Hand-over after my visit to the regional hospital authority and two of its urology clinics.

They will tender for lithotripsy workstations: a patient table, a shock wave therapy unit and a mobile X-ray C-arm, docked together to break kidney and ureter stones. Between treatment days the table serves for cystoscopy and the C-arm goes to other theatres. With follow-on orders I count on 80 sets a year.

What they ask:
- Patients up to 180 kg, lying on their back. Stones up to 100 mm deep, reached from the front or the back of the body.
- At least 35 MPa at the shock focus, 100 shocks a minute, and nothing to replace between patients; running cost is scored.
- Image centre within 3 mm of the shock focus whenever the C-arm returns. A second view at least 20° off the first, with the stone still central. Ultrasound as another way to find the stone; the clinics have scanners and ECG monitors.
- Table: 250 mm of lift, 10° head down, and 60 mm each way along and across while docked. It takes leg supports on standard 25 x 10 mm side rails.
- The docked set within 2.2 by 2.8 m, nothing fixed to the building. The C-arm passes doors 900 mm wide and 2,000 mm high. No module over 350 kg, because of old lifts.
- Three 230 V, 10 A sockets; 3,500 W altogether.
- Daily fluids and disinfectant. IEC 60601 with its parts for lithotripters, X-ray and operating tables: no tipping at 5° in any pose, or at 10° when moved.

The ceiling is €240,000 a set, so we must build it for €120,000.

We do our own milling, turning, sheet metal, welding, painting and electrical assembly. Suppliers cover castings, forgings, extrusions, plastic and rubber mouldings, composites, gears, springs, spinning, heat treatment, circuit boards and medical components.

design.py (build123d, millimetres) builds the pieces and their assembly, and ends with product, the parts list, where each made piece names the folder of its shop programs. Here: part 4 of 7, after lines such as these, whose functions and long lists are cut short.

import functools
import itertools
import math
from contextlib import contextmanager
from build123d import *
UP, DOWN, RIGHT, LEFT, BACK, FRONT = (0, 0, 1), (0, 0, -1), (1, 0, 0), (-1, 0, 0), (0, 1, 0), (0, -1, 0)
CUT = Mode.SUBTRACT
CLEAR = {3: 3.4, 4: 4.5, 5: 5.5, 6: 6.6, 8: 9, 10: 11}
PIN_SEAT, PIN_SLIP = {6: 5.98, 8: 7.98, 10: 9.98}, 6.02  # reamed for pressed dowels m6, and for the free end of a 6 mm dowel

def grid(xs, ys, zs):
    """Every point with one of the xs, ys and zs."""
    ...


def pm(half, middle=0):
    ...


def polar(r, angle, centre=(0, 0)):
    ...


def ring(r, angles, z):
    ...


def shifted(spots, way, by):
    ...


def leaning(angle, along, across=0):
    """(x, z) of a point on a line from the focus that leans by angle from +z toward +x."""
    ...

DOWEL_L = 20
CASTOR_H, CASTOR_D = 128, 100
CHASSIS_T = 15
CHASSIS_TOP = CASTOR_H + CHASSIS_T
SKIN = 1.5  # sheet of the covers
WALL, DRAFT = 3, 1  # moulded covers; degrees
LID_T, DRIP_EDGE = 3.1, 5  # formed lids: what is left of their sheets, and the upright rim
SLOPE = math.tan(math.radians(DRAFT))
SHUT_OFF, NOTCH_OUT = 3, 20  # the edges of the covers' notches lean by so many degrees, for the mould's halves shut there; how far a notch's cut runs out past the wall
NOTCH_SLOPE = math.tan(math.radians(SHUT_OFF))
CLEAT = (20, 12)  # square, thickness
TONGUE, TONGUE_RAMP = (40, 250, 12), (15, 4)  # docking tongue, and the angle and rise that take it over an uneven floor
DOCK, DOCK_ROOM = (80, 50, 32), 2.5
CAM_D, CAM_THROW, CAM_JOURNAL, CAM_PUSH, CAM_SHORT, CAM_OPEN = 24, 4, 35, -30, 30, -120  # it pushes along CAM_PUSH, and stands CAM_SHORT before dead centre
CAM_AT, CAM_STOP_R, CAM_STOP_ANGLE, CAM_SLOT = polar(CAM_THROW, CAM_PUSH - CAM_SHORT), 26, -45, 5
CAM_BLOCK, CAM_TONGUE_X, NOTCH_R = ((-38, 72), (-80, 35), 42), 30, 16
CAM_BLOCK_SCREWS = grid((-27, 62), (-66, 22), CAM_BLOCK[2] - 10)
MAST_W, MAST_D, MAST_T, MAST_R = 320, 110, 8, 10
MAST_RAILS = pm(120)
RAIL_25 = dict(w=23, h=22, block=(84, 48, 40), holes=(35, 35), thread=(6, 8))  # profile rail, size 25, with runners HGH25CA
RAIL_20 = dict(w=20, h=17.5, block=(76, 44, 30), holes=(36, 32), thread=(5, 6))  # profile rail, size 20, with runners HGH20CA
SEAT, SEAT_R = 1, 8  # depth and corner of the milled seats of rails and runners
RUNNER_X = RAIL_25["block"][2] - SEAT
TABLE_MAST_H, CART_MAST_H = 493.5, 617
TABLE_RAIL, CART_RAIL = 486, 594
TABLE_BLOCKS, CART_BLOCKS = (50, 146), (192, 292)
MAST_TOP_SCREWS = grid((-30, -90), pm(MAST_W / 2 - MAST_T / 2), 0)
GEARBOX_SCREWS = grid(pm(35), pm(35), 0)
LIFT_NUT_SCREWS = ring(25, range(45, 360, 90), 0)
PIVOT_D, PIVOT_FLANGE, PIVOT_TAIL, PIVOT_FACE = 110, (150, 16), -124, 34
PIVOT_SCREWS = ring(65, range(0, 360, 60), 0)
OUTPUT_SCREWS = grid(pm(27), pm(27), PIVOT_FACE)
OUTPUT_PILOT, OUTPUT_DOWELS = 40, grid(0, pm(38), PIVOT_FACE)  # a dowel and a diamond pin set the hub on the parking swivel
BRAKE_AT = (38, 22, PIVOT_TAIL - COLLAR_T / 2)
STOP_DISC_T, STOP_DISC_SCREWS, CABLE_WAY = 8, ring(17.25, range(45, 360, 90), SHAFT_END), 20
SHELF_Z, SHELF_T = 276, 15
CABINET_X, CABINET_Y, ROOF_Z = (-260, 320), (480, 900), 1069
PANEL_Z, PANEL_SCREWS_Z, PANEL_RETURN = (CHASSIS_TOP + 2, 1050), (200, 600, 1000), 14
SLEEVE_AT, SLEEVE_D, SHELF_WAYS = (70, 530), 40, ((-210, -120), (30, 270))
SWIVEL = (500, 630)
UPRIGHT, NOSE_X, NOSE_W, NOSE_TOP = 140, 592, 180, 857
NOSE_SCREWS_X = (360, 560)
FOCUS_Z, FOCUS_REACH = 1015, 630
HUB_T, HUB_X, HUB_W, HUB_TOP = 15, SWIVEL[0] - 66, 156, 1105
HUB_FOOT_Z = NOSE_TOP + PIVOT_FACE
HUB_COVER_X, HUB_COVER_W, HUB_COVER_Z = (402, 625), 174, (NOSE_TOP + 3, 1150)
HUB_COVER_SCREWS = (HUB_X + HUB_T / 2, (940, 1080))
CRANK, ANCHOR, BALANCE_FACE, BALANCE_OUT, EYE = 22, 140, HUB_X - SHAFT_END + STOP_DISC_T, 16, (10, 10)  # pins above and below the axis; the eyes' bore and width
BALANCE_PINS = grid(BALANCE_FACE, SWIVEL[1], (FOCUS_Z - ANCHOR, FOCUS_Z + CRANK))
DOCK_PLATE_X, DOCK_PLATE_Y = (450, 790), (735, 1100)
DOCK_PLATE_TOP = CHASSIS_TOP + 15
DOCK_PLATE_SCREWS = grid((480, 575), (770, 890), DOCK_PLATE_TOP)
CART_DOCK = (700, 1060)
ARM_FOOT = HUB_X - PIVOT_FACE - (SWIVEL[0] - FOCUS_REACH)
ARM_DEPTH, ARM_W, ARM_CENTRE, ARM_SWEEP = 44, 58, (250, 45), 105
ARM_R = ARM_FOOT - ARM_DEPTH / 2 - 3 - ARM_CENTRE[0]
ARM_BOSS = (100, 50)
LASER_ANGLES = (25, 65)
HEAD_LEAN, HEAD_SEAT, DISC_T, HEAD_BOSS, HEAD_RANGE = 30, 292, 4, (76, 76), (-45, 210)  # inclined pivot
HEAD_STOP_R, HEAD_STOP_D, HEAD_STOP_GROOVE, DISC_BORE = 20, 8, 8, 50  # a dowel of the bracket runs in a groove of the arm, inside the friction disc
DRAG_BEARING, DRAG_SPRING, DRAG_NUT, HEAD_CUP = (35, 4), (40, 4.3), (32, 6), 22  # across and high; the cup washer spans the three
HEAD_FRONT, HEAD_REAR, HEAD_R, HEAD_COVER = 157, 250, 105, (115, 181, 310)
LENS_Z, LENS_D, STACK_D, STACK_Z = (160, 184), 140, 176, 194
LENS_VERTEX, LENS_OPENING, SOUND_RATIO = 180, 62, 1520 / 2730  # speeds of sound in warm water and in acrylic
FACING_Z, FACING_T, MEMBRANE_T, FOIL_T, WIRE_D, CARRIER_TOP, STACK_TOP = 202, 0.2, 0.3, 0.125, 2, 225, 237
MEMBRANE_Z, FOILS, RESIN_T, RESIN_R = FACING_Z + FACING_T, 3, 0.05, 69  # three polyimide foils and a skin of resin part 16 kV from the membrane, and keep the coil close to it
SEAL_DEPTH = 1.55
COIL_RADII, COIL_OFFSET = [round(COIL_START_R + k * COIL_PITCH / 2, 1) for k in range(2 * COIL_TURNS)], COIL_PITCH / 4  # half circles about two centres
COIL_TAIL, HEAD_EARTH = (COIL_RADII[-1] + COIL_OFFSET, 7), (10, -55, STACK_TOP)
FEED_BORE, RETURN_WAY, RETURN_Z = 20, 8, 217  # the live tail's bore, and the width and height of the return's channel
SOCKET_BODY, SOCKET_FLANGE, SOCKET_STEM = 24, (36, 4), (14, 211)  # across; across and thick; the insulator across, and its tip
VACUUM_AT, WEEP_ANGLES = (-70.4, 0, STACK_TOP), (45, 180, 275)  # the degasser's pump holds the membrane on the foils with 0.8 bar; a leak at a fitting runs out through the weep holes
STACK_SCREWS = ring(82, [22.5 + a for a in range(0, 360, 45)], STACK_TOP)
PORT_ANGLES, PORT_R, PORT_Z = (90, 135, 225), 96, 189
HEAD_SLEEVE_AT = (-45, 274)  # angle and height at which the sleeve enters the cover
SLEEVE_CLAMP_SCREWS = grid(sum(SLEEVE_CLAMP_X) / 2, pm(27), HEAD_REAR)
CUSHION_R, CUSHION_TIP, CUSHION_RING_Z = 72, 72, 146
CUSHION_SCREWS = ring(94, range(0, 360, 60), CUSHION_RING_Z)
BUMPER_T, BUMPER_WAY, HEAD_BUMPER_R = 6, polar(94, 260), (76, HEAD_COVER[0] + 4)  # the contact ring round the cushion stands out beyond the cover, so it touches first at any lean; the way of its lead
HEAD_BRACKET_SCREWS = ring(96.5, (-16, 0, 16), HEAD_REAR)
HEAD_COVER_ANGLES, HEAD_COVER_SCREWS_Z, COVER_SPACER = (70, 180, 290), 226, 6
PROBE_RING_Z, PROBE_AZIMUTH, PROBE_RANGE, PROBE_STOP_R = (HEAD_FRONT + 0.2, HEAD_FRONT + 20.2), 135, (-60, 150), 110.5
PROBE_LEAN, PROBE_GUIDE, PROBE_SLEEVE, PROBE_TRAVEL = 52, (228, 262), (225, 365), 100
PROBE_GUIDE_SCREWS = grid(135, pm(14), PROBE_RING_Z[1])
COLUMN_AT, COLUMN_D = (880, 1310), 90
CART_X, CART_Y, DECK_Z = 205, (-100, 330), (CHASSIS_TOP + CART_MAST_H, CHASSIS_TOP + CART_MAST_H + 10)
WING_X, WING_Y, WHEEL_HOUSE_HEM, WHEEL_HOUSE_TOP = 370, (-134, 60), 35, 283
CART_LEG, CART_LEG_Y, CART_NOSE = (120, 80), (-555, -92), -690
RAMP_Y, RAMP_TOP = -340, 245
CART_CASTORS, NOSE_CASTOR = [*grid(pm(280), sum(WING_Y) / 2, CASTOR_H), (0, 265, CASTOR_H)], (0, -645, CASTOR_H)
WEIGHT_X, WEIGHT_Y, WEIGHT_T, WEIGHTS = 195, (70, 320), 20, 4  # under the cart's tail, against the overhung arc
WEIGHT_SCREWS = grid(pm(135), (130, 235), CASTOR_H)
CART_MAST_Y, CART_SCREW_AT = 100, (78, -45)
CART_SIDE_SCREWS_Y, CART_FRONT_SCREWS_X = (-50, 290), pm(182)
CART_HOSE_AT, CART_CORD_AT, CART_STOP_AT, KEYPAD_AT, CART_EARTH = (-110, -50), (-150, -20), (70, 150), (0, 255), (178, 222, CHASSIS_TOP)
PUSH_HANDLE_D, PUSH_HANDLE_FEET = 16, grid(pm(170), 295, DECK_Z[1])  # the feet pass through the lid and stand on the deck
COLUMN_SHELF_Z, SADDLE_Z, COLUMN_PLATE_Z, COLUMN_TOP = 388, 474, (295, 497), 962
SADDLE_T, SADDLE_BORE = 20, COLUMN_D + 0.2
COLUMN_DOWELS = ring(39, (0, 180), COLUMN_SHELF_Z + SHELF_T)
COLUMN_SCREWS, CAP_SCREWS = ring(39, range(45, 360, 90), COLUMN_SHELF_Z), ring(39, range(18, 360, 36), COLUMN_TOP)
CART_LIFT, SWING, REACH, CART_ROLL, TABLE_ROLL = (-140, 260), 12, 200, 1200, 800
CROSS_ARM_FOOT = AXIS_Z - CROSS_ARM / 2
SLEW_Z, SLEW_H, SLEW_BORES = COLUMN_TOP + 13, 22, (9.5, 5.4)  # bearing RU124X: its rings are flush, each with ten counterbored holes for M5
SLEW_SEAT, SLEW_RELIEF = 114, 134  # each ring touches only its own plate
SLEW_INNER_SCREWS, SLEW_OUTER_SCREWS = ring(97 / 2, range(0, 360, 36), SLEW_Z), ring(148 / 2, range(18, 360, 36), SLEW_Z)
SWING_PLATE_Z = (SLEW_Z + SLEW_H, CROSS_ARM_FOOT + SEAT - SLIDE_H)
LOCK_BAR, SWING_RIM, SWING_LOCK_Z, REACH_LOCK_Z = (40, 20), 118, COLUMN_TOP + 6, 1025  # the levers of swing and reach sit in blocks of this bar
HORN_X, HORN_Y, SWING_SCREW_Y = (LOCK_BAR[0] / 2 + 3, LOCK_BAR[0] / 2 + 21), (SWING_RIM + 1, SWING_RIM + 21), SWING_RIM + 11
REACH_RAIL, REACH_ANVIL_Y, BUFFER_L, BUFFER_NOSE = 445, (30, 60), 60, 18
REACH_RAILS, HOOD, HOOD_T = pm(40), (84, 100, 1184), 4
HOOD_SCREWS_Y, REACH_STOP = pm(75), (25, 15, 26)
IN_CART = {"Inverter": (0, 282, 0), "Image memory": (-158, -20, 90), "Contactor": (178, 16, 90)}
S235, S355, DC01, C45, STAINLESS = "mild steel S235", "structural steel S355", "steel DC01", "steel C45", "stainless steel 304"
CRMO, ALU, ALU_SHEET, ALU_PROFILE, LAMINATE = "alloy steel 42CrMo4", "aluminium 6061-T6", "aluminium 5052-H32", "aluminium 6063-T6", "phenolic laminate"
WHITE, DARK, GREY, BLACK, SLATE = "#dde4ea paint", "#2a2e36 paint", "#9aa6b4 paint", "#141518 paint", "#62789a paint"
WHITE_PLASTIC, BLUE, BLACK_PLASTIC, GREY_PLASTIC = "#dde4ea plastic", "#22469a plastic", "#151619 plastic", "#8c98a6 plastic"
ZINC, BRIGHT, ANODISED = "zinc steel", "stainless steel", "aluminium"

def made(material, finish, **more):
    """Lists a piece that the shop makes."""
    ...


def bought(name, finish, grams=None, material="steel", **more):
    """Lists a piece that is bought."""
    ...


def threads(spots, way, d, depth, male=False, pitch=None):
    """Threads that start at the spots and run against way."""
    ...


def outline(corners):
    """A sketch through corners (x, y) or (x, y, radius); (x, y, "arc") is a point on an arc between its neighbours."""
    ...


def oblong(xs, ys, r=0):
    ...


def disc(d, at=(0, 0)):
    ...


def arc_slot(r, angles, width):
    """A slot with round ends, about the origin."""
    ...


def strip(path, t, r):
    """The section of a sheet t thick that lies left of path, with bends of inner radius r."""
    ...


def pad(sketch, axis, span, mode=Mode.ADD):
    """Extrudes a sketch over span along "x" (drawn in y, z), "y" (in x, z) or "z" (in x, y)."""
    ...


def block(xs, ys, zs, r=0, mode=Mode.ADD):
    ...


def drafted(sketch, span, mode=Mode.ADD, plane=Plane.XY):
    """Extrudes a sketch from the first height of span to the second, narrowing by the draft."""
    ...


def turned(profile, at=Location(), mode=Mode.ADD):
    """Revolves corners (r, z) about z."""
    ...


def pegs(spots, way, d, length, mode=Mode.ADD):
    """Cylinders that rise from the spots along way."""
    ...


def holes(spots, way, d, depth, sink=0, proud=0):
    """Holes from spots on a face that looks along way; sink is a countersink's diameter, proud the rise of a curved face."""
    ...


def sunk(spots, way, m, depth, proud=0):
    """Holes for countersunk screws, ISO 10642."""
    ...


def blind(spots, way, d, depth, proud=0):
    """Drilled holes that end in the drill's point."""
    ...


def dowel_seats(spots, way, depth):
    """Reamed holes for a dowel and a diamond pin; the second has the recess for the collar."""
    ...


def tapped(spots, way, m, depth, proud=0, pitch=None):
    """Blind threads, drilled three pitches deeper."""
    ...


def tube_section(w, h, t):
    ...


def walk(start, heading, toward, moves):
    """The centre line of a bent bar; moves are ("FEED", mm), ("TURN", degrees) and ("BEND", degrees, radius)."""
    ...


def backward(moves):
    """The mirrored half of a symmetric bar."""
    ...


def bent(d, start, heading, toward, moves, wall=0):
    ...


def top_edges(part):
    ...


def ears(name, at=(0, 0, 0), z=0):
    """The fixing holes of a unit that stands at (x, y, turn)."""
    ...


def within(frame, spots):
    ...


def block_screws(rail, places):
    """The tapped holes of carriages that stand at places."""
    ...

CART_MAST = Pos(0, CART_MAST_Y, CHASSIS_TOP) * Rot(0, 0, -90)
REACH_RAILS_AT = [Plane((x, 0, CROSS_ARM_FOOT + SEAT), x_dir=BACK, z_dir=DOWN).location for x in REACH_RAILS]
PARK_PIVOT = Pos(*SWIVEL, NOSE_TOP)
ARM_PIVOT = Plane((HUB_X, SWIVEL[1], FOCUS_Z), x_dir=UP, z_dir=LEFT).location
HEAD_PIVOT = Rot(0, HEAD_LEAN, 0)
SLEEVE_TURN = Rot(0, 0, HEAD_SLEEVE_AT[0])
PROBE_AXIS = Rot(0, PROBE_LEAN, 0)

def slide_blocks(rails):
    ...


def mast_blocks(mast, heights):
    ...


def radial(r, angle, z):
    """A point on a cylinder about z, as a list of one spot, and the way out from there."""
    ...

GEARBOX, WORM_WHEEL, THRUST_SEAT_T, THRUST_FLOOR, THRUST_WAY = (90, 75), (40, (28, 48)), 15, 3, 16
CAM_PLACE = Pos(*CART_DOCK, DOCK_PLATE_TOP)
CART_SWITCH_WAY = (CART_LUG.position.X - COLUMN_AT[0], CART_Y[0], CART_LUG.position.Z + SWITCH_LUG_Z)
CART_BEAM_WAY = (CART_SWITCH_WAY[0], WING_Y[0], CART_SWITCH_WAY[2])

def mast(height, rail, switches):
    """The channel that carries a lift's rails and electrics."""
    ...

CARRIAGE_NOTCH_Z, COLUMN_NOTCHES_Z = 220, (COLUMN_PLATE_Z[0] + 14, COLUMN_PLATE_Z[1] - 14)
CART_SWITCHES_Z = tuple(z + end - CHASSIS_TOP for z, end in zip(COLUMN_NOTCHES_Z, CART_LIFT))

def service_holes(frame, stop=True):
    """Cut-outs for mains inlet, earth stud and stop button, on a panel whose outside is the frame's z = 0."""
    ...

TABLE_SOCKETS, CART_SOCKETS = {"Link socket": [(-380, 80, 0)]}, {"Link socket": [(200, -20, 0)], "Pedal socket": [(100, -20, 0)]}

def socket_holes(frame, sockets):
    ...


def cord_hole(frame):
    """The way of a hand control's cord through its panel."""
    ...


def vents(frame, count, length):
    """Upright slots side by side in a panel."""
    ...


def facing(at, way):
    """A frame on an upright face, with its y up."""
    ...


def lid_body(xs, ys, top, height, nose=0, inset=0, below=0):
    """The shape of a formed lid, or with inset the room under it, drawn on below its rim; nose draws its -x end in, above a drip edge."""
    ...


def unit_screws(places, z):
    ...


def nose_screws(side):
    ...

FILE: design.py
@made(S235, WHITE)
def make_nose_plate():
    (a, b), x = pm(NOSE_W / 2 - SKIN, SWIVEL[1]), NOSE_X - SKIN
    with BuildPart() as p:
        pad(outline([(CABINET_X[1] + 5, a), (x, a, 15), (x, b, 15), (CABINET_X[1] + 5, b)]), "z", (NOSE_TOP - HUB_T, NOSE_TOP))
        holes([(*SWIVEL, NOSE_TOP)], UP, PIVOT_D + 0.3, HUB_T)
        holes(within(PARK_PIVOT, PIVOT_SCREWS), UP, 8, HUB_T)
        for side, y in ((-1, a), (1, b)):
            tapped(grid(NOSE_SCREWS_X, y, NOSE_TOP - HUB_T / 2), (0, side, 0), 5, 10)
    return p.part


@made(DC01, WHITE)
def make_nose_cover():
    a, b = pm(NOSE_W / 2, SWIVEL[1])
    with BuildPart() as p:
        pad(strip([(CABINET_X[1] + 5, a), (NOSE_X, a), (NOSE_X, b), (CABINET_X[1] + 5, b)], SKIN, 14), "z", (PANEL_Z[0], NOSE_TOP))
        for side in (-1, 1):
            holes(*nose_screws(side), CLEAR[5], SKIN)
        holes([(SWIVEL[0] + BRAKE_AT[0], b, NOSE_TOP + BRAKE_AT[2])], BACK, 20, SKIN)
    return p.part


@made(ALU, "#b3bdc9 paint")
def make_dock_plate():
    (a, b), (c, d) = DOCK_PLATE_X, DOCK_PLATE_Y
    with BuildPart() as p:
        pad(outline([(a, c, 10), (b - 40, c, 40), (b, c + 60, 40), (b, d, 15), (a, d, 15)]), "z", (CHASSIS_TOP, DOCK_PLATE_TOP))
        sunk(DOCK_PLATE_SCREWS, UP, 10, DOCK_PLATE_TOP - CHASSIS_TOP)
        holes(within(CAM_PLACE, [(x, y, 0) for x, y, _ in CAM_BLOCK_SCREWS]), UP, 8, DOCK_PLATE_TOP - CHASSIS_TOP)
        holes([(*CART_DOCK, DOCK_PLATE_TOP)], UP, 13, DOCK_PLATE_TOP - CHASSIS_TOP)
    return p.part


DOCK_HUB_Z, DOCK_ROD_L, DOCK_ROD_THREAD = (CAM_BLOCK[2], CAM_BLOCK[2] + 26), 256, 18
# Shut, the lever stands ahead of the cart's ramp and rises over it; its grip lies beyond the ramp's side, with room for the fingers through all of the take-up
DOCK_ROD_AZIMUTH, DOCK_ROD_RISE = -15, 8
DOCK_ROD = Rot(0, 0, DOCK_ROD_AZIMUTH) * Pos(45, 0, DOCK_HUB_Z[0] + 13) * Rot(0, -DOCK_ROD_RISE, 0)
CAM_Z, CAM_CLIP_Z = (0.5, TONGUE[2] + DOCK_ROOM + 0.5), CHASSIS_TOP - DOCK_PLATE_TOP - 1.5


@made(CRMO, "chrome")
def make_dock_cam():
    (a, b), (c, d), r, z = DOCK_HUB_Z, CAM_Z, CAM_JOURNAL / 2 - 0.03, CAM_CLIP_Z
    with BuildPart() as p:
        turned([(0, d), (r, d), (r, a), (43, a), (45, a + 2), (45, b - 4), (41, b), (0, b)])
        pad(disc(CAM_D - 0.06, CAM_AT), "z", CAM_Z)
        turned([(0, z - 3.5), (5.5, z - 3.5), (6, z - 3), (6, z), (4.5, z), (4.5, z + 1.15), (6, z + 1.15), (6, c), (0, c)])
        tapped(within(DOCK_ROD, [(1, 0, 0)]), DOCK_ROD.x_axis.direction, 12, DOCK_ROD_THREAD + 3)
        blind(ring(CAM_STOP_R, [CAM_STOP_ANGLE], a), DOWN, PIN_SEAT[6], 12.5)
    return p.part


@made(CRMO, "chrome", threads=[*threads([(0, 0, 0)], DOWN, 12, DOCK_ROD_THREAD, True), *threads([(0, 0, DOCK_ROD_L)], UP, 12, DOCK_ROD_THREAD, True)])
def make_dock_lever():
    with BuildPart() as p:
        pegs([(0, 0, 0)], UP, 12, DOCK_ROD_L)
    return p.part


HUB_TOP_FOOT = HUB_FOOT_Z + HUB_T


@made(S235, WHITE)
def make_hub_foot():
    with BuildPart() as p:
        block((HUB_X, BALANCE_FACE), pm(HUB_W / 2, SWIVEL[1]), (HUB_FOOT_Z, HUB_TOP_FOOT), 5)
        holes([(*SWIVEL, HUB_FOOT_Z)], DOWN, OUTPUT_PILOT + 0.6, HUB_T)  # the spigot only leads it onto the two pins
        holes(within(PARK_PIVOT, OUTPUT_SCREWS), DOWN, CLEAR[10], HUB_T)
        holes(within(PARK_PIVOT, OUTPUT_DOWELS), DOWN, PIN_SLIP, HUB_T)
    return p.part


def hub_half(z, inset):
    """Half the width of the hub's cover at a height, inset from its outside."""
    return HUB_COVER_W / 2 - (z - HUB_COVER_Z[0]) * SLOPE - inset


def hub_screws(side, inset):
    x, zs = HUB_COVER_SCREWS
    return [(x, SWIVEL[1] + side * hub_half(z, inset), z) for z in zs], (0, side * math.cos(math.radians(DRAFT)), math.sin(math.radians(DRAFT)))


@made(S235, WHITE)
def make_hub_plate():
    corners = [(SWIVEL[1] + s * hub_half(z, WALL + 0.05), z) for s, z in ((-1, HUB_TOP_FOOT), (1, HUB_TOP_FOOT), (1, HUB_TOP), (-1, HUB_TOP))]
    with BuildPart() as p:
        pad(outline(corners), "x", (HUB_X, HUB_X + HUB_T))
        holes([(HUB_X, SWIVEL[1], FOCUS_Z)], LEFT, PIVOT_D + 0.3, HUB_T)
        holes(within(ARM_PIVOT, PIVOT_SCREWS), LEFT, 8, HUB_T)
        for s in (-1, 1):
            tapped(*hub_screws(s, WALL + 0.05), 4, 10)
    return p.part


@made(S235, WHITE)
def make_hub_gusset():
    with BuildPart() as p:
        pad(outline([(10, 0), (115, 0), (115, 12), (12, 180), (0, 180), (0, 10)]), "y", pm(3))
    return p.part


@made(S355, WHITE)
def make_balance_lug():
    x, y, z = BALANCE_PINS[0]
    with BuildPart() as p:
        pad(outline([(y - 30, HUB_FOOT_Z), (y - 14, z - 13, 6), (y + 14, z - 13, 6), (y + 30, HUB_FOOT_Z)]), "x", (x - 10, x))
        holes([(x, y, z)], RIGHT, 10, 10)  # M10x1
    return p.part


STUD_THREAD, STUD_GROOVE = (-STOP_DISC_T, -1.5), BALANCE_OUT + EYE[1] / 2 + 0.1


@made(CRMO, ZINC, threads=threads([(0, 0, STUD_THREAD[1])], UP, 10, STUD_THREAD[1] - STUD_THREAD[0], True, 1))
def make_balance_stud():
    (end, neck), a, b, r = STUD_THREAD, BALANCE_OUT - EYE[1] / 2 - 0.1, STUD_GROOVE, EYE[0] / 2 - 0.01
    with BuildPart() as p:
        turned([(0, end), (4.4, end), (5, end + 0.6), (5, neck), (4.25, neck), (4.25, 0), (9, 0), (9, a), (r, a), (r, b), (4, b), (4, b + 1.05), (r, b + 1.05), (r, b + 3), (r - 0.5, b + 3.5), (0, b + 3.5)])
        holes([(9, 0, a / 2)], RIGHT, 4.5, 18)  # for a tommy bar
    return p.part


def hub_cover_body(inset=0):
    (a, b), (z0, z1) = HUB_COVER_X, HUB_COVER_Z
    with BuildPart() as p:
        drafted(oblong((a + inset, b - inset), pm(HUB_COVER_W / 2 - inset, SWIVEL[1]), 24 - inset), (z0, z1 - inset))
        fillet(top_edges(p.part), 10 - inset)
    return p.part


HUB_NOTCH_R = 52


def hub_cover_notch():
    """Lets the cover down over the arm's pivot."""
    y, a, z0 = SWIVEL[1], HUB_COVER_X[0], HUB_COVER_Z[0]
    right, crown, left = (polar(HUB_NOTCH_R, angle, (y, FOCUS_Z)) for angle in (SHUT_OFF, 90, 180 - SHUT_OFF))
    flare = (right[1] - z0) * NOTCH_SLOPE
    with BuildPart() as p:
        pad(outline([(left[0] - flare, z0), (right[0] + flare, z0), right, (*crown, "arc"), left]), "x", (a - NOTCH_OUT, a + 12))
    return p.part


def hub_cover_moulding():
    outer, room, notch = hub_cover_body(), hub_cover_body(WALL), hub_cover_notch()
    with BuildPart() as p:
        add(outer)
        add([room, notch], mode=CUT)
    return p.part


@made("ABS", WHITE)
def make_hub_cover():
    moulding = hub_cover_moulding()
    with BuildPart() as p:
        add(moulding)
        for s in (-1, 1):
            holes(*hub_screws(s, 0), CLEAR[4], WALL + 1, proud=1)
        holes([(HUB_X - BRAKE_AT[2], SWIVEL[1] + HUB_COVER_W / 2, FOCUS_Z + BRAKE_AT[0])], BACK, 20, 10)
    return p.part


ARM_SCREWS = [(ARM_FOOT, y, z) for y, z, _ in OUTPUT_SCREWS]
HEAD_BOSS_Z = (HEAD_SEAT + DISC_T, HEAD_SEAT + DISC_T + HEAD_BOSS[1])
LASER_SEAT = (22, 8)  # spot face in the arm's hollow side
LASER_RAYS = [Vector(x, 0, z) for x, z in (polar(ARM_R - ARM_DEPTH / 2, a, ARM_CENTRE) for a in LASER_ANGLES)]
LASER_SPOTS = [(tuple(ray + ray.normalized() * LASER_SEAT[1]), tuple(-ray.normalized())) for ray in LASER_RAYS]  # both beams cross at the focus


def arm_beam():
    """The curved beam, with draft from its middle plane."""
    half, w = ARM_DEPTH / 2, ARM_W / 2
    section = outline([(half, 0), (half - 1.5, w, 14), (1.5 - half, w, 14), (-half, 0), (1.5 - half, -w, 14), (half - 1.5, -w, 14)])
    section = Pos(ARM_CENTRE[0] + ARM_R, 0, ARM_CENTRE[1]) * section
    revolve(section, Axis((ARM_CENTRE[0], 0, ARM_CENTRE[1]), FRONT), ARM_SWEEP)
    extrude(section, ARM_CENTRE[1] - 20, dir=DOWN)


@made("aluminium A356", WHITE)
def make_therapy_arm():
    (d, t), (a, b), r = ARM_BOSS, HEAD_BOSS_Z, HEAD_BOSS[0] / 2
    with BuildPart() as p:
        arm_beam()
        pegs([(ARM_FOOT, 0, 0)], LEFT, d, t)
        turned([(0, a), (r, a), (r, b), (0, b)], HEAD_PIVOT)
        turned([(0, b), (r + 1, b), (r + 1, b + 40), (0, b + 40)], HEAD_PIVOT, CUT)
        holes(within(HEAD_PIVOT, [(0, 0, b)]), HEAD_PIVOT.z_axis.direction, 25, b - a)
        extrude(HEAD_PIVOT * Pos(0, 0, a) * arc_slot(HEAD_STOP_R, HEAD_RANGE, HEAD_STOP_D + 0.2), HEAD_STOP_GROOVE, dir=HEAD_PIVOT.z_axis.direction, mode=CUT)
        holes([(ARM_FOOT, 0, 0)], RIGHT, OUTPUT_PILOT, 5)
        holes([(ARM_FOOT, 0, 0)], RIGHT, 20, t)
        holes(ARM_SCREWS, RIGHT, CLEAR[10], t)
        holes(shifted(ARM_SCREWS, LEFT, t), LEFT, 17, 14)
        for spot, way in LASER_SPOTS:
            pegs([spot], way, LASER_SEAT[0], 3 * LASER_SEAT[1], CUT)
            tapped([spot], way, 12, 15)
    return p.part


@made(LAMINATE, "#5a3d24 plastic")
def make_friction_disc():
    with BuildPart() as p:
        pad(disc(HEAD_BOSS[0]) - disc(DISC_BORE), "z", (HEAD_SEAT, HEAD_SEAT + DISC_T))
    return p.part


DRAG_NUT_Z = HEAD_BOSS_Z[1] + DRAG_BEARING[1] + DRAG_SPRING[1]
HEAD_PIN_THREAD = (HEAD_BOSS_Z[1] + 7.5, HEAD_BOSS_Z[1] + 16)


@made(CRMO, ZINC, threads=[*threads([(0, 0, HEAD_SEAT - 3)], UP, 16, 17, True), *threads([(0, 0, HEAD_PIN_THREAD[1])], UP, 20, HEAD_PIN_THREAD[1] - HEAD_PIN_THREAD[0], True, 1)])
def make_head_pin():
    a, top = HEAD_PIN_THREAD
    with BuildPart() as p:
        turned([(0, HEAD_SEAT - 20), (6.8, HEAD_SEAT - 20), (8, HEAD_SEAT - 18.8), (8, HEAD_SEAT - 3), (6.5, HEAD_SEAT - 3), (6.5, HEAD_SEAT), (9.98, HEAD_SEAT),
                (9.98, a - 2), (9.2, a - 2), (9.2, a), (10, a), (10, top - 0.7), (9.3, top), (0, top)])
        holes([(0, 10, sum(HEAD_BOSS_Z) / 2)], BACK, 5.5, 20)  # for a tommy bar
        tapped([(0, 0, top)], UP, 10, 18)
    return p.part


CUP_ROOF = 5


@made(STAINLESS, BRIGHT)
def make_head_washer():
    a, b, room = HEAD_BOSS_Z[1], HEAD_BOSS_Z[1] + HEAD_CUP, DRAG_SPRING[0] / 2 + 1
    with BuildPart() as p:
        turned([(room, a), (26, a), (26, b - 2), (24, b), (5.5, b), (5.5, b - CUP_ROOF), (room, b - CUP_ROOF)])
    return p.part


HEAD_BRACKET_W, HEAD_BRACKET_T = 70, 14


@made(ALU, "#39435c paint")
def make_head_bracket():
    r, way = HEAD_BOSS[0] / 2, HEAD_PIVOT.z_axis.direction
    top = HEAD_REAR + HEAD_BRACKET_T
    with BuildPart() as p:
        pad(outline([(78, HEAD_REAR), (HEAD_R + 10, HEAD_REAR, 9), (HEAD_R + 10, 205, 3), (128, 205, 5), (*leaning(HEAD_LEAN, HEAD_SEAT - 14, r), 5), leaning(HEAD_LEAN, HEAD_SEAT, r), leaning(HEAD_LEAN, HEAD_SEAT, -r), (107, top, 9), (78, top)]), "y", pm(HEAD_BRACKET_W / 2))
        holes(HEAD_BRACKET_SCREWS, DOWN, CLEAR[6], HEAD_BRACKET_T + 2)
        tapped(within(HEAD_PIVOT, [(0, 0, HEAD_SEAT)]), way, 16, 22)
        blind(within(HEAD_PIVOT, [(HEAD_STOP_R, 0, HEAD_SEAT)]), way, PIN_SEAT[HEAD_STOP_D], 13.5)
    return p.part


@made(ALU, ANODISED)
def make_head_housing():
    seat, lens, stack = HEAD_R - 5, LENS_D / 2, STACK_D / 2
    with BuildPart() as p:
        turned([(65, HEAD_FRONT), (seat - 0.5, HEAD_FRONT), (seat, HEAD_FRONT + 0.5), (seat, PROBE_RING_Z[1] + 0.2), (HEAD_R, PROBE_RING_Z[1] + 0.2), (HEAD_R, HEAD_REAR), (stack + 1, HEAD_REAR), (stack, HEAD_REAR - 1),
                (stack, STACK_Z), (lens + 1, STACK_Z), (lens, STACK_Z - 1), (lens, LENS_Z[0]), (65, LENS_Z[0])])
        tapped(shifted(STACK_SCREWS, UP, STACK_Z - STACK_TOP), UP, 6, 14)
        tapped(shifted(CUSHION_SCREWS, UP, HEAD_FRONT - CUSHION_RING_Z), DOWN, 4, 10)
        tapped(HEAD_BRACKET_SCREWS, UP, 6, 13)
        holes([(*BUMPER_WAY, HEAD_REAR)], UP, 5.5, HEAD_REAR - HEAD_FRONT)
        for a in PORT_ANGLES:
            holes(*radial(HEAD_R, a, PORT_Z), 5, HEAD_R - lens + 1)
            holes(*radial(HEAD_R, a, PORT_Z), 6, 15)  # tapped across the port, and plugged
        blind(ring(PORT_R, PORT_ANGLES, HEAD_REAR), UP, 5.5, HEAD_REAR - PORT_Z + 3)
        tapped(ring(PORT_R, PORT_ANGLES, HEAD_REAR), UP, 10, 11, pitch=1)
        for a in HEAD_COVER_ANGLES:
            holes(*radial(HEAD_R, a, HEAD_COVER_SCREWS_Z), 4, HEAD_R - stack + 1)
        for a in WEEP_ANGLES:
            holes(*radial(HEAD_R, a, STACK_TOP + 1.5), 4.5, HEAD_R - stack + 1)
        tapped(within(SLEEVE_TURN, SLEEVE_CLAMP_SCREWS), UP, 5, 12)
    return p.part


def lens_point(r):
    """(r, z) on the ellipse that bends a flat wave to the focus."""
    a = LENS_VERTEX / (1 + SOUND_RATIO)
    return r, LENS_VERTEX - a + math.sqrt(a**2 - r**2 / (1 - SOUND_RATIO**2))


@made("acrylic", "clear")
def make_lens():
    (a, b), r, (_, rim) = LENS_Z, LENS_D / 2 - 0.1, lens_point(LENS_OPENING)
    with BuildPart() as p:  # concave: it gathers the wave, since sound is faster in it than in water
        turned([lens_point(0), (*lens_point(28), "arc"), lens_point(40), (*lens_point(52), "arc"), (LENS_OPENING, rim), (64.8, rim), (64.8, a), (r, a), (r, b - 0.1), (0, b - 0.1)])
        holes([(0, 0, b)], UP, 14, b - a)  # the water's way to the cushion
    return p.part


@made(STAINLESS, BRIGHT)
def make_front_ring():
    r, lens = STACK_D / 2 - 0.05, LENS_D / 2 - 0.05
    with BuildPart() as p:
        turned([(65, LENS_Z[1]), (lens - 0.5, LENS_Z[1]), (lens, LENS_Z[1] + 0.5), (lens, STACK_Z), (r - 0.5, STACK_Z), (r, STACK_Z + 0.5), (r, FACING_Z), (65, FACING_Z)])
        for zs in ((STACK_Z, STACK_Z + SEAL_DEPTH), (FACING_Z - SEAL_DEPTH, FACING_Z)):  # O-rings 146 x 2 keep the water inside the ring of screws
            pad(disc(150.8) - disc(145.2), "z", zs, CUT)
        holes(shifted(STACK_SCREWS, UP, FACING_Z - STACK_TOP), UP, CLEAR[6], FACING_Z - STACK_Z)
        for a in PORT_ANGLES:
            holes(*radial(lens, a, PORT_Z), 5, lens - 64)
    return p.part


def foil(d, z, t):
    with BuildPart() as p:
        pad(disc(d), "z", (z, z + t))
    return p.part


def diaphragm(z, t):
    with BuildPart() as p:
        pad(disc(STACK_D - 0.6), "z", (z, z + t))
        holes(shifted(STACK_SCREWS, UP, z - STACK_TOP), DOWN, 6.2, t)
    return p.part


@made("PET", "clear")
def make_membrane_facing():
    return diaphragm(FACING_Z, FACING_T)  # laminated on the membrane, it keeps the water and the stainless ring off it


@made(ALU, ANODISED)
def make_membrane():
    return diaphragm(MEMBRANE_Z, MEMBRANE_T)


@made("polyimide", "#c98a1e plastic")
def make_insulating_foil():
    return foil(145, MEMBRANE_Z + MEMBRANE_T, FOIL_T)


RESIN_Z = MEMBRANE_Z + MEMBRANE_T + FOILS * FOIL_T
COIL_Z = RESIN_Z + RESIN_T
COIL = (WIRE_D, (COIL_RADII[0] - COIL_OFFSET, 0, COIL_Z + WIRE_D / 2), BACK, LEFT, [("BEND", 180, r) for r in COIL_RADII])


@made("copper", "copper")
def make_coil():
    with BuildPart() as p:  # potted in the carrier
        bent(*COIL)
    return p.part


def coil_edge(out):
    """The spiral of half circles that lies out beyond the wire's middle."""
    corners = [corner for k, r in enumerate(COIL_RADII) for s in [(-1)**k] for corner in ((s * (r + out - COIL_OFFSET), 0), (-s * COIL_OFFSET, s * (r + out), "arc"))]
    return [*corners, (COIL_TAIL[0] + out, 0)]


def return_channel():
    """From the middle of the coil's carrier to the coil's outer end."""
    return Rot(0, 0, TAIL_ANGLE) * oblong((-RETURN_WAY / 2, TAIL_R + RETURN_WAY / 2), pm(RETURN_WAY / 2), RETURN_WAY / 2)


TAIL_R, TAIL_ANGLE, TAIL_BEND = math.hypot(*COIL_TAIL), math.degrees(math.atan2(*COIL_TAIL[::-1])), 3 * WIRE_D
WIRE_Z, CHANNEL_Z, FLANGE_Z = COIL[1][2], RETURN_Z - RETURN_WAY / 2, CARRIER_TOP - SOCKET_FLANGE[1]
TAILS = [(COIL[1], LEFT, [("FEED", COIL[1][0] - TAIL_BEND), ("BEND", 90, TAIL_BEND), ("FEED", SOCKET_STEM[1] - WIRE_Z - TAIL_BEND + 1)]),
         ((COIL_TAIL[0], 0, WIRE_Z), BACK, [("FEED", 1), ("BEND", 90, COIL_TAIL[1] - 1), ("FEED", RETURN_Z - WIRE_Z - COIL_TAIL[1] + 1 - TAIL_BEND), ("TURN", TAIL_ANGLE - 90), ("BEND", 90, TAIL_BEND),
                                            ("FEED", TAIL_R - TAIL_BEND - SOCKET_STEM[0] / 2 + 1)])]


@bought("epoxy casting resin for high voltage, poured under vacuum", "#8a6a3c plastic", 40, "epoxy")
def make_potting():
    half, zs = WIRE_D / 2 + 0.02, (COIL_Z, COIL_Z + WIRE_D)
    with BuildPart() as p:  # cast flat against a plate; it fills the carrier round the coil, both tails and the socket's stem. The coil's bed in it is square
        pad(disc(2 * RESIN_R), "z", (RESIN_Z, zs[1]))
        pad(disc(RETURN_WAY, COIL_TAIL), "z", (RESIN_Z, CHANNEL_Z))
        pad(outline(coil_edge(half) + coil_edge(-half)[::-1]), "z", zs, CUT)
        pad(disc(FEED_BORE), "z", (zs[1], FLANGE_Z))
        pad(return_channel(), "z", (CHANNEL_Z, CARRIER_TOP))
        pad(disc(SOCKET_FLANGE[0]), "z", (FLANGE_Z, CARRIER_TOP), CUT)
        pad(disc(SOCKET_STEM[0]), "z", (SOCKET_STEM[1], FLANGE_Z), CUT)
        for start, heading, moves in TAILS:
            sweep(Plane(start, z_dir=heading) * disc(2 * half), walk(start, heading, UP, moves), mode=CUT)
    return p.part


CARRIER_R, VACUUM_NOTCH = 72.9, (12, 1.5)  # the notch in its rim leads the vacuum down to the membrane: its cutter and its depth


@made(LAMINATE, "#8a6a3c plastic")
def make_coil_carrier():
    bore, seat, bed, (cutter, depth) = FEED_BORE / 2, SOCKET_FLANGE[0] / 2, COIL_Z + WIRE_D, VACUUM_NOTCH
    with BuildPart() as p:
        turned([(bore, bed), (RESIN_R, bed), (RESIN_R, RESIN_Z), (CARRIER_R, RESIN_Z), (CARRIER_R, CARRIER_TOP), (seat, CARRIER_TOP), (seat, FLANGE_Z), (bore, FLANGE_Z)])
        pad(return_channel(), "z", (CHANNEL_Z, CARRIER_TOP), CUT)
        pad(disc(RETURN_WAY, COIL_TAIL), "z", (RESIN_Z, CHANNEL_Z), CUT)
        pad(disc(cutter, (depth - CARRIER_R - cutter / 2, 0)), "z", (RESIN_Z, CARRIER_TOP), CUT)
    return p.part


@made(STAINLESS, BRIGHT)
def make_rear_ring():
    r, z, bore = STACK_D / 2 - 0.05, MEMBRANE_Z + MEMBRANE_T, SOCKET_BODY / 2 + 0.25
    with BuildPart() as p:
        turned([(73, z), (r - 0.5, z), (r, z + 0.5), (r, STACK_TOP), (bore, STACK_TOP), (bore, CARRIER_TOP), (73, CARRIER_TOP)])
        pad(disc(151.4), "z", (z, z + SEAL_DEPTH), CUT)  # an O-ring 146 x 2 round the coil's carrier holds the vacuum behind the membrane
        holes(STACK_SCREWS, UP, CLEAR[6], STACK_TOP - z)
        holes([VACUUM_AT], UP, 5, STACK_TOP - CARRIER_TOP)
        tapped([HEAD_EARTH], UP, 4, 7)
    return p.part


def cushion_profile(inset):
    """The water cushion's side, from its flange to its tip."""
    return [(CUSHION_R - inset, HEAD_FRONT - 3), (CUSHION_R - 3 - inset, CUSHION_TIP + 8 + inset, 34 - inset), (0, CUSHION_TIP + inset)]


def water_cushion_body():
    with BuildPart() as p:
        turned([(0, HEAD_FRONT), (86, HEAD_FRONT), (86, HEAD_FRONT - 3), *cushion_profile(0)])
    return p.part


@made("silicone", "#4b3a22 plastic")
def make_water_cushion():
    outer = water_cushion_body()
    with BuildPart() as p:
        add(outer)
        turned([(0, HEAD_FRONT), (CUSHION_R - 2, HEAD_FRONT), *cushion_profile(2)[1:]], mode=CUT)
    return p.part


@made(ALU, ANODISED)
def make_cushion_ring():
    with BuildPart() as p:
        turned([(CUSHION_R + 1.5, CUSHION_RING_Z), (105, CUSHION_RING_Z), (107, CUSHION_RING_Z + 2), (107, HEAD_FRONT), (89, HEAD_FRONT), (89, HEAD_FRONT - 2.5), (CUSHION_R + 0.5, HEAD_FRONT - 2.5), (CUSHION_R + 0.5, CUSHION_RING_Z + 1)])
        sunk(CUSHION_SCREWS, DOWN, 4, HEAD_FRONT - CUSHION_RING_Z)
        holes([(*BUMPER_WAY, HEAD_FRONT)], UP, 5.5, HEAD_FRONT - CUSHION_RING_Z)
        for a in PROBE_STOPS:
            tapped(*radial(107, a, CUSHION_RING_Z + 6), 4, 7)
    return p.part


PROBE_STOPS = [PROBE_AZIMUTH + turn + math.copysign(math.degrees(6.5 / PROBE_STOP_R), turn) for turn in PROBE_RANGE]


def head_cover_r(z):
    return HEAD_COVER[0] - (z - HEAD_COVER[1]) * SLOPE


def head_cover_body(inset=0):
    r, a, b = HEAD_COVER
    with BuildPart() as p:
        turned([(0, a), (r - inset, a), (head_cover_r(b - inset) - inset, b - inset, 20 - inset), (0, b - inset)])
    return p.part


def head_cover_notch():
    """Lets the cover down over the head's bracket."""
    (r, a, _), half, top = HEAD_COVER, HEAD_BRACKET_W / 2 + 1, HEAD_COVER[2] - 21
    foot = half + (top - a) * NOTCH_SLOPE
    with BuildPart() as p:
        pad(outline([(-foot, a), (foot, a), (half, top, 10), (-half, top, 10)]), "x", pm(NOTCH_OUT, r))
    return p.part

def head_cover_moulding():
    outer, room, notch = head_cover_body(), head_cover_body(WALL), head_cover_notch()
    with BuildPart() as p:
        add(outer)
        add([room, notch], mode=CUT)
    return p.part


@made("ABS", WHITE)
def make_head_cover():
    moulding = head_cover_moulding()
    with BuildPart() as p:
        add(moulding)
        for angle in HEAD_COVER_ANGLES:
            holes(*radial(HEAD_COVER[0], angle, HEAD_COVER_SCREWS_Z), CLEAR[4], 6)
        holes(*radial(HEAD_COVER[0], *HEAD_SLEEVE_AT), SLEEVE_D + 10, 16)
    return p.part


PROBE_LOCK_ANGLE, PROBE_RING_BORE = 35, 200.2


@made(ALU, "#c3ccd6 paint")
def make_probe_ring():
    r, z = HEAD_COVER[0], sum(PROBE_RING_Z) / 2
    with BuildPart() as p:
        pad(disc(2 * r), "z", PROBE_RING_Z)
        block((100, 148), pm(27), PROBE_RING_Z, 6)
        fillet([e for e in p.edges().filter_by(Axis.Z) if abs(abs(e.center().Y) - 27) < 0.1 and e.center().X < r], 6)
        holes([(0, 0, PROBE_RING_Z[1])], UP, PROBE_RING_BORE, 30)
        holes(PROBE_GUIDE_SCREWS, UP, 5, 30)
        blind([(PROBE_STOP_R, 0, PROBE_RING_Z[0])], DOWN, PIN_SEAT[6], 8)
        holes(*radial(r, PROBE_LOCK_ANGLE, z), 5, 16)
    return p.part


@made(ALU, "#c3ccd6 paint")
def make_probe_guide():
    (a, b), z = PROBE_GUIDE, PROBE_RING_Z[1]
    at = lambda along, across: leaning(PROBE_LEAN, along, across)
    with BuildPart() as p:
        pad(outline([(122, z), (153, z, 6.5), at(a, -27), at(a, 27), at(b, 27), at(b, -27), (180, z + 10), (122, z + 10)]), "y", pm(27))
        holes(within(PROBE_AXIS, [(0, 0, b)]), PROBE_AXIS.z_axis.direction, 40, b - a)
        holes(PROBE_GUIDE_SCREWS, DOWN, CLEAR[5], 10)
        holes(within(PROBE_AXIS, [(0, 27, (a + b) / 2)]), BACK, 5, 10)
    return p.part


@made(ALU, ANODISED)
def make_probe_sleeve():
    (a, b), lock = PROBE_SLEEVE, sum(PROBE_GUIDE) / 2
    with BuildPart() as p:
        turned([(15, a), (19, a), (19.95, a + 1), (19.95, b - 1), (19, b), (15, b)])
        pad(oblong(pm(2.6), (lock - 2.5, lock + PROBE_TRAVEL + 2.5), 2.6), "y", (18, 21), CUT)
        holes([(0, -19.95, 310)], FRONT, 4, 7)
    return p.part


# ---- C-arm ----
CART_INNER = (CART_X - SKIN, (CART_Y[0] + SKIN, CART_Y[1] - SKIN))
WHEEL_HOUSE_SCREWS = lambda side, x: grid(side * x, pm(55, sum(WING_Y) / 2), CASTOR_H + CHASSIS_T / 2)
WING_END = WING_X - WALL - 0.05


@made(S235, WHITE)
def make_cart_floor():
    x, leg, front = CART_INNER[0], CART_LEG[0] / 2, WING_Y[0] + 4
    half = [(leg, CART_NOSE, 30), (leg, front), (WING_END, front, 10), (WING_END, WING_Y[1] - 4, 10), (x, WING_Y[1] - 4), (x, CART_INNER[1][1], 13)]
    with BuildPart() as p:
        pad(outline(half + [(-c[0], *c[1:]) for c in half[::-1]]), "z", (CASTOR_H, CHASSIS_TOP))
        holes([*CART_CASTORS, NOSE_CASTOR], DOWN, 12, CHASSIS_T)
        holes(within(Pos(*CART_SCREW_AT, CASTOR_H), GEARBOX_SCREWS), DOWN, CLEAR[8], CHASSIS_T)
        holes(unit_screws(IN_CART, CASTOR_H), DOWN, 5, CHASSIS_T)
        holes([(*CART_SCREW_AT, CASTOR_H)], DOWN, THRUST_WAY, CHASSIS_T)
        holes([CART_EARTH], UP, 6, CHASSIS_T)
        holes(WEIGHT_SCREWS, DOWN, 10, CHASSIS_T)
        for s in (-1, 1):
            tapped(WHEEL_HOUSE_SCREWS(s, WING_END), (s, 0, 0), 5, 10)
    return p.part


@made(S235, DARK)
def make_counterweight():
    (a, b), x, y, r = WEIGHT_Y, WEIGHT_X, CART_CASTORS[-1][1], 95
    with BuildPart() as p:  # the rear castor swivels in its bay
        pad(outline([(-x, a, 10), (x, a, 10), (x, b, 10), (r, b, 10), (r, y), (0, y - r, "arc"), (-r, y), (-r, b, 10), (-x, b, 10)]), "z", (CASTOR_H - WEIGHT_T, CASTOR_H))
        holes(WEIGHT_SCREWS, UP, CLEAR[10], WEIGHT_T)
    return p.part


@made(S235, WHITE)
def make_cart_leg():
    with BuildPart() as p:
        pad(Pos(0, CASTOR_H - CART_LEG[1] / 2) * tube_section(*CART_LEG, 4), "y", CART_LEG_Y)
        for s in (-1, 1):  # vents of the welded tube
            holes(grid(s * CART_LEG[0] / 2, WING_Y[0] - 30, pm(14, CASTOR_H - CART_LEG[1] / 2)), (s, 0, 0), 7, 4)
    return p.part


@made(S235, WHITE)
def make_leg_cap():
    with BuildPart() as p:
        pad(oblong(pm(CART_LEG[0] / 2 - 1), (CASTOR_H - CART_LEG[1] + 1, CASTOR_H - 1), 6), "y", (CART_LEG_Y[0] - 4, CART_LEG_Y[0]))
    return p.part


@made(S235, WHITE)
def make_cart_beam():
    with BuildPart() as p:
        pad(strip([(CART_Y[0] - 1, WHEEL_HOUSE_TOP), (WING_Y[0], WHEEL_HOUSE_TOP), (WING_Y[0], 60)], 4, 4), "x", pm(CART_X))
        pad(oblong(pm(CART_LEG[0] / 2 + 0.3), (50, CHASSIS_TOP + 0.3)), "y", pm(5, WING_Y[0]), CUT)
        holes(grid(CART_FRONT_SCREWS_X, WING_Y[0], CHASSIS_TOP + CLEAT[0] / 2), FRONT, 12, 4)  # for the front cover's screws
        holes([CART_BEAM_WAY], FRONT, 10, 4)
    return p.part


RAMP_ANGLE = math.degrees(math.atan2(RAMP_TOP - CHASSIS_TOP, WING_Y[0] - RAMP_Y))


@made(S235, WHITE)
def make_ramp_side():
    with BuildPart() as p:
        pad(outline([(RAMP_Y + 8, CHASSIS_TOP), (WING_Y[0], CHASSIS_TOP), (WING_Y[0], RAMP_TOP), (RAMP_Y + 8, CHASSIS_TOP + 8 * math.tan(math.radians(RAMP_ANGLE)))]), "x", pm(2))
    return p.part


@made(S235, WHITE)
def make_ramp_top():
    with BuildPart() as p:
        block(pm(CART_LEG[0] / 2 - 3), (0.5, math.hypot(RAMP_TOP - CHASSIS_TOP, WING_Y[0] - RAMP_Y) - 0.2), (0, 4))
    return p.part


@made(S235, WHITE)
def make_cart_mast():
    return mast(CART_MAST_H, CART_RAIL, CART_SWITCHES_Z)


CART_TOP_SCREWS = within(CART_MAST * Pos(0, 0, DECK_Z[1] + LID_T - CHASSIS_TOP), MAST_TOP_SCREWS)


def cart_side_screws(side, x, z):
    return grid(side * x, CART_SIDE_SCREWS_Y, z), (side, 0, 0)


@made(ALU, ANODISED)
def make_cart_deck():
    (x, ys), z, t = CART_INNER, sum(DECK_Z) / 2, DECK_Z[1] - DECK_Z[0]
    with BuildPart() as p:
        block(pm(x), ys, DECK_Z, 13)
        holes([(0, 0, DECK_Z[1])], UP, COLUMN_D + 8, t)
        holes([(*CART_HOSE_AT, DECK_Z[1]), (*CART_STOP_AT, DECK_Z[1]), (*KEYPAD_AT, DECK_Z[1])], UP, 42, t)
        holes([(*CART_CORD_AT, DECK_Z[1])], UP, 16, t)
        holes(shifted(CART_TOP_SCREWS, DOWN, LID_T), UP, CLEAR[5], t)
        holes(ears("Keypad", (*KEYPAD_AT, 0), DECK_Z[1]), UP, 5, t)
        holes(PUSH_HANDLE_FEET, UP, CLEAR[8], t)
        for s in (-1, 1):
            tapped(*cart_side_screws(s, x, z), 5, 10)
        tapped(grid(CART_FRONT_SCREWS_X, ys[0], z), FRONT, 5, 10)
    return p.part


CART_PANEL_Z, CART_SCREWS_Z = (CHASSIS_TOP + 1, DECK_Z[1] - 0.5), (CHASSIS_TOP + CLEAT[0] / 2, sum(DECK_Z) / 2)
CART_SERVICE, CART_CONTROL = facing((60, CART_Y[1], 520), BACK), facing((135, CART_Y[0], 640), FRONT)


@made(DC01, WHITE)
def make_cart_housing():
    x, (a, b) = CART_X, CART_Y
    with BuildPart() as p:
        pad(strip([(x, a + 21), (x, b), (-x, b), (-x, a + 21)], SKIN, 12), "z", CART_PANEL_Z)
        for s in (-1, 1):
            holes(*cart_side_screws(s, x, CART_SCREWS_Z), CLEAR[5], SKIN)
        service_holes(CART_SERVICE, stop=False)
        socket_holes(CART_SERVICE, CART_SOCKETS)
        for z in (260, 630):
            vents(facing((0, b, z), BACK), 16, 70)
    return p.part


@made(DC01, WHITE)
def make_cart_front():
    x, a = CART_X, CART_Y[0]
    with BuildPart() as p:
        pad(strip([(-x, a + 20), (-x, a), (x, a), (x, a + 20)], SKIN, 12), "z", CART_PANEL_Z)
        holes(grid(CART_FRONT_SCREWS_X, a, CART_SCREWS_Z), FRONT, CLEAR[5], SKIN)
        cord_hole(CART_CONTROL)
        holes([CART_SWITCH_WAY], FRONT, 10, SKIN)
    return p.part


CART_LID = (pm(CART_X + 10), (CART_Y[0] - 10, CART_Y[1] + 10), DECK_Z[1] + LID_T, 21 + LID_T)


@made("ABS", WHITE_PLASTIC)
def make_cart_lid():
    outer, room, top = lid_body(*CART_LID), lid_body(*CART_LID, 0, LID_T), CART_LID[2]
    with BuildPart() as p:
        add(outer)
        add(room, mode=CUT)
        holes([(0, 0, top)], UP, COLUMN_D + 3, LID_T)
        holes([(*CART_HOSE_AT, top), (*KEYPAD_AT, top)], UP, 36, LID_T)
        holes([(*CART_STOP_AT, top)], UP, 22.4, LID_T)
        holes([(*CART_CORD_AT, top)], UP, 10, LID_T)
        holes(CART_TOP_SCREWS + ears("Keypad", (*KEYPAD_AT, 0), top), UP, CLEAR[5], LID_T)
        holes(PUSH_HANDLE_FEET, DOWN, PUSH_HANDLE_D + 1, LID_T)
        for s in (-1, 1):  # for the side covers' screws
            holes(*cart_side_screws(s, CART_LID[0][1], CART_SCREWS_Z[1]), 9.7, 9)
        holes(grid(CART_FRONT_SCREWS_X, CART_LID[1][0], CART_SCREWS_Z[1]), FRONT, 9.7, 9)
    return p.part


WHEEL_HOUSE_X = (CART_X + 1, WING_X)


def wheel_house_body(inset=0, drop=0):
    """A wheel house's shape, or with inset the room in it, which drop opens to the floor."""
    (a, b), grow = WHEEL_HOUSE_X, (WHEEL_HOUSE_X[1] - WHEEL_HOUSE_X[0]) * SLOPE - inset
    half, low, top = (WING_Y[1] - WING_Y[0]) / 2 + grow, WHEEL_HOUSE_HEM - 10 - drop, WHEEL_HOUSE_TOP + grow
    with BuildPart() as p:
        drafted(outline([(-half, low), (half, low), (half, top, 16 - inset), (-half, top, 16 - inset)]), (a, b - inset), plane=Plane.YZ)
        fillet(p.faces().sort_by(Axis.X)[-1].edges().sort_by(Axis.Z)[1:], 9 - inset)
        pad(outline([(a, 0), (b, 0), (b, WHEEL_HOUSE_HEM - drop), (a, WHEEL_HOUSE_HEM - drop - (b - a) * NOTCH_SLOPE)]), "y", pm(150), CUT)
    return p.part


def wheel_house_notch():
    """Leaves the castor room to swivel."""
    a, b, top = WHEEL_HOUSE_X[0], WHEEL_HOUSE_X[1] - 22, CHASSIS_TOP + 2
    with BuildPart() as p:
        pad(outline([(a, 0), (b, 0), (b, top, 12), (a, top + (b - a) * NOTCH_SLOPE)]), "y", pm(150))
    return p.part


@made("ABS", WHITE)
def make_wheel_house():
    b, outer, room, notch = WHEEL_HOUSE_X[1], wheel_house_body(), wheel_house_body(WALL, 10), wheel_house_notch()
    with BuildPart() as p:
        add(outer)
        add([room, notch], mode=CUT)
        pad(oblong(pm(35), pm(16, CASTOR_H - CASTOR_D / 2), 15), "x", (b - WALL - 1, b), CUT)
        holes(shifted(WHEEL_HOUSE_SCREWS(1, b), FRONT, sum(WING_Y) / 2), RIGHT, CLEAR[5], WALL)
    return p.part


PUSH_R = 36
PUSH_END = [("FEED", 36 + LID_T), ("BEND", 130, PUSH_R), ("FEED", 32), ("TURN", -90), ("BEND", 90, PUSH_R)]
PUSH_HANDLE = (PUSH_HANDLE_D, PUSH_HANDLE_FEET[0], UP, BACK, [*PUSH_END, ("FEED", 2 * (PUSH_HANDLE_FEET[1][0] - PUSH_R)), *backward(PUSH_END)])


@made("aluminium 6061-T4", SLATE)
def make_push_handle():
    with BuildPart() as p:
        bent(*PUSH_HANDLE)
        tapped(PUSH_HANDLE_FEET, DOWN, 8, 17)
    return p.part


COLUMN_PLATE_Y, COLUMN_SEAT = (COLUMN_D / 2 + 3, COLUMN_D / 2 + 18), CART_MAST_Y - RUNNER_X
COLUMN_SEATS = [(pm(RAIL_25["block"][1] / 2 + 1, x), (COLUMN_PLATE_Z[0] - 2 * SEAT_R, COLUMN_PLATE_Z[1] + 2 * SEAT_R)) for x in MAST_RAILS]
COLUMN_CLAMPS = grid(pm(50), COLUMN_PLATE_Y[0], (340, 440))
COLUMN_RUNNERS = mast_blocks(CART_MAST, CART_BLOCKS)


@made(S355, GREY)
def make_column_plate():
    with BuildPart() as p:
        pad(oblong(pm(MAST_W / 2 - 8), COLUMN_PLATE_Z, 8), "y", COLUMN_PLATE_Y)
        for zs in ((COLUMN_PLATE_Z[0] - 10, COLUMN_NOTCHES_Z[0]), (COLUMN_NOTCHES_Z[1], COLUMN_PLATE_Z[1] + 10)):
            pad(oblong(pm(15), zs, 6), "y", COLUMN_PLATE_Y, CUT)
        for seat in COLUMN_SEATS:
            pad(oblong(*seat), "y", (COLUMN_SEAT, COLUMN_PLATE_Y[1]), CUT)
        holes(block_screws(RAIL_25, COLUMN_RUNNERS), BACK, CLEAR[6], COLUMN_SEAT - COLUMN_PLATE_Y[0])
        holes(COLUMN_CLAMPS, FRONT, CLEAR[6], COLUMN_PLATE_Y[1] - COLUMN_PLATE_Y[0])  # hold it while its seats are milled
    return p.part


@made(S355, GREY)
def make_column_shelf():
    y, (sx, sy), top = COLUMN_PLATE_Y[0], CART_SCREW_AT, COLUMN_SHELF_Z + SHELF_T
    with BuildPart() as p:
        pad(outline([(-80, y), (-62, -58, 35), (sx - 20, sy - 38, 30), (sx + 38, sy - 38, 25), (sx + 38, y)]), "z", (COLUMN_SHELF_Z, top))
        holes([(0, 0, top)], UP, 50, SHELF_T)
        holes([(sx, sy, top)], UP, 36.5, SHELF_T)
        holes(within(Pos(sx, sy, top), LIFT_NUT_SCREWS) + shifted(COLUMN_SCREWS, UP, SHELF_T), UP, CLEAR[6], SHELF_T)
        dowel_seats(COLUMN_DOWELS, UP, SHELF_T)
    return p.part


@made(S355, GREY)
def make_column_saddle():
    y = COLUMN_PLATE_Y[0]
    with BuildPart() as p:
        pad(outline([(-80, y), polar(62, 200), (0, -62, "arc"), polar(62, 340), (80, y)]) - disc(SADDLE_BORE), "z", (SADDLE_Z, SADDLE_Z + SADDLE_T))
    return p.part


@made(S355, "chrome")
def make_column():
    foot = COLUMN_SHELF_Z + SHELF_T
    with BuildPart() as p:
        pad(disc(COLUMN_D) - disc(COLUMN_D - 24), "z", (foot, COLUMN_TOP))
        tapped(shifted(COLUMN_SCREWS, UP, SHELF_T), DOWN, 6, 17)
        blind(COLUMN_DOWELS, DOWN, PIN_SLIP, DOWEL_L / 2 + 2)
        tapped(CAP_SCREWS, UP, 6, 15)
    return p.part


def on_horn(side, x):
    """A point on the axis of the swing's stop screw on that side, as a list of one spot, and the way out from there."""
    turn = Rot(0, 0, -side * SWING)
    return within(turn, [(side * x, SWING_SCREW_Y, SWING_LOCK_Z)]), within(turn, [(side, 0, 0)])[0]


@made(S355, WHITE)
def make_column_cap():
    (a, b), (c, d), t = HORN_X, HORN_Y, SLEW_Z - COLUMN_TOP
    horn = [(b, c, 0), (b, d, 3), (a, d, 3), (a, math.sqrt(SWING_RIM**2 - a**2), 0)]
    side = [(*polar(58, 20), 0), *((*tuple(Vector(x, y).rotate(Axis.Z, -SWING))[:2], r) for x, y, r in horn)]
    with BuildPart() as p:  # the swing's lever bears on the rim between the two horns that carry its stop screws
        pad(outline([*side, (0, SWING_RIM, "arc"), *((-x, y, r) for x, y, r in side[::-1]), (0, -58, "arc")]) - disc(50), "z", (COLUMN_TOP, SLEW_Z))
        pad(disc(3 * SWING_RIM) - disc(SLEW_SEAT), "z", (SLEW_Z - SEAT, SLEW_Z), CUT)
        holes(SLEW_INNER_SCREWS, UP, 5, t)
        sunk(shifted(CAP_SCREWS, UP, t), UP, 6, t)
        holes(SLEW_OUTER_SCREWS[1:4], UP, 12, t)  # let the bearing's screws through
        for s in (1, -1):
            holes(*on_horn(s, b), 6, b - a)
    return p.part


SWING_BLOCK_Y = (SWING_RIM + 1, SWING_RIM + 1 + LOCK_BAR[1])
REACH_FLANK = REACH_RAILS[0] - RAIL_20["w"] / 2


@made(S355, WHITE)
def make_swing_block():
    with BuildPart() as p:
        block(pm(LOCK_BAR[0] / 2), SWING_BLOCK_Y, (SWING_LOCK_Z - 12, SWING_PLATE_Z[0]))
        holes([(0, SWING_BLOCK_Y[1], SWING_LOCK_Z)], BACK, 10, LOCK_BAR[1])
    return p.part


@made(S355, WHITE)
def make_reach_block():
    xs = (REACH_FLANK - 2 - LOCK_BAR[1], REACH_FLANK - 2)
    with BuildPart() as p:
        block(xs, pm(LOCK_BAR[0] / 2), (SWING_PLATE_Z[1], REACH_LOCK_Z + 12))
        holes([(xs[0], 0, REACH_LOCK_Z)], LEFT, 10, LOCK_BAR[1])
    return p.part


@made(S355, WHITE)
def make_reach_stop():
    w, t, h = REACH_STOP
    with BuildPart() as p:  # hangs between the rails and carries a buffer
        block(pm(w / 2), pm(t / 2), (-h, 0))
        holes([(0, t / 2, REACH_LOCK_Z - CROSS_ARM_FOOT)], BACK, 12, t)  # M12x1
    return p.part


@made(S355, WHITE)
def make_reach_anvil():
    with BuildPart() as p:
        block(pm(REACH_STOP[0] / 2), REACH_ANVIL_Y, (SWING_PLATE_Z[1], REACH_LOCK_Z + 10))
    return p.part


REACH_RUNNER_SCREWS, RUNNER_GRIP = block_screws(RAIL_20, slide_blocks(REACH_RAILS_AT)), 7
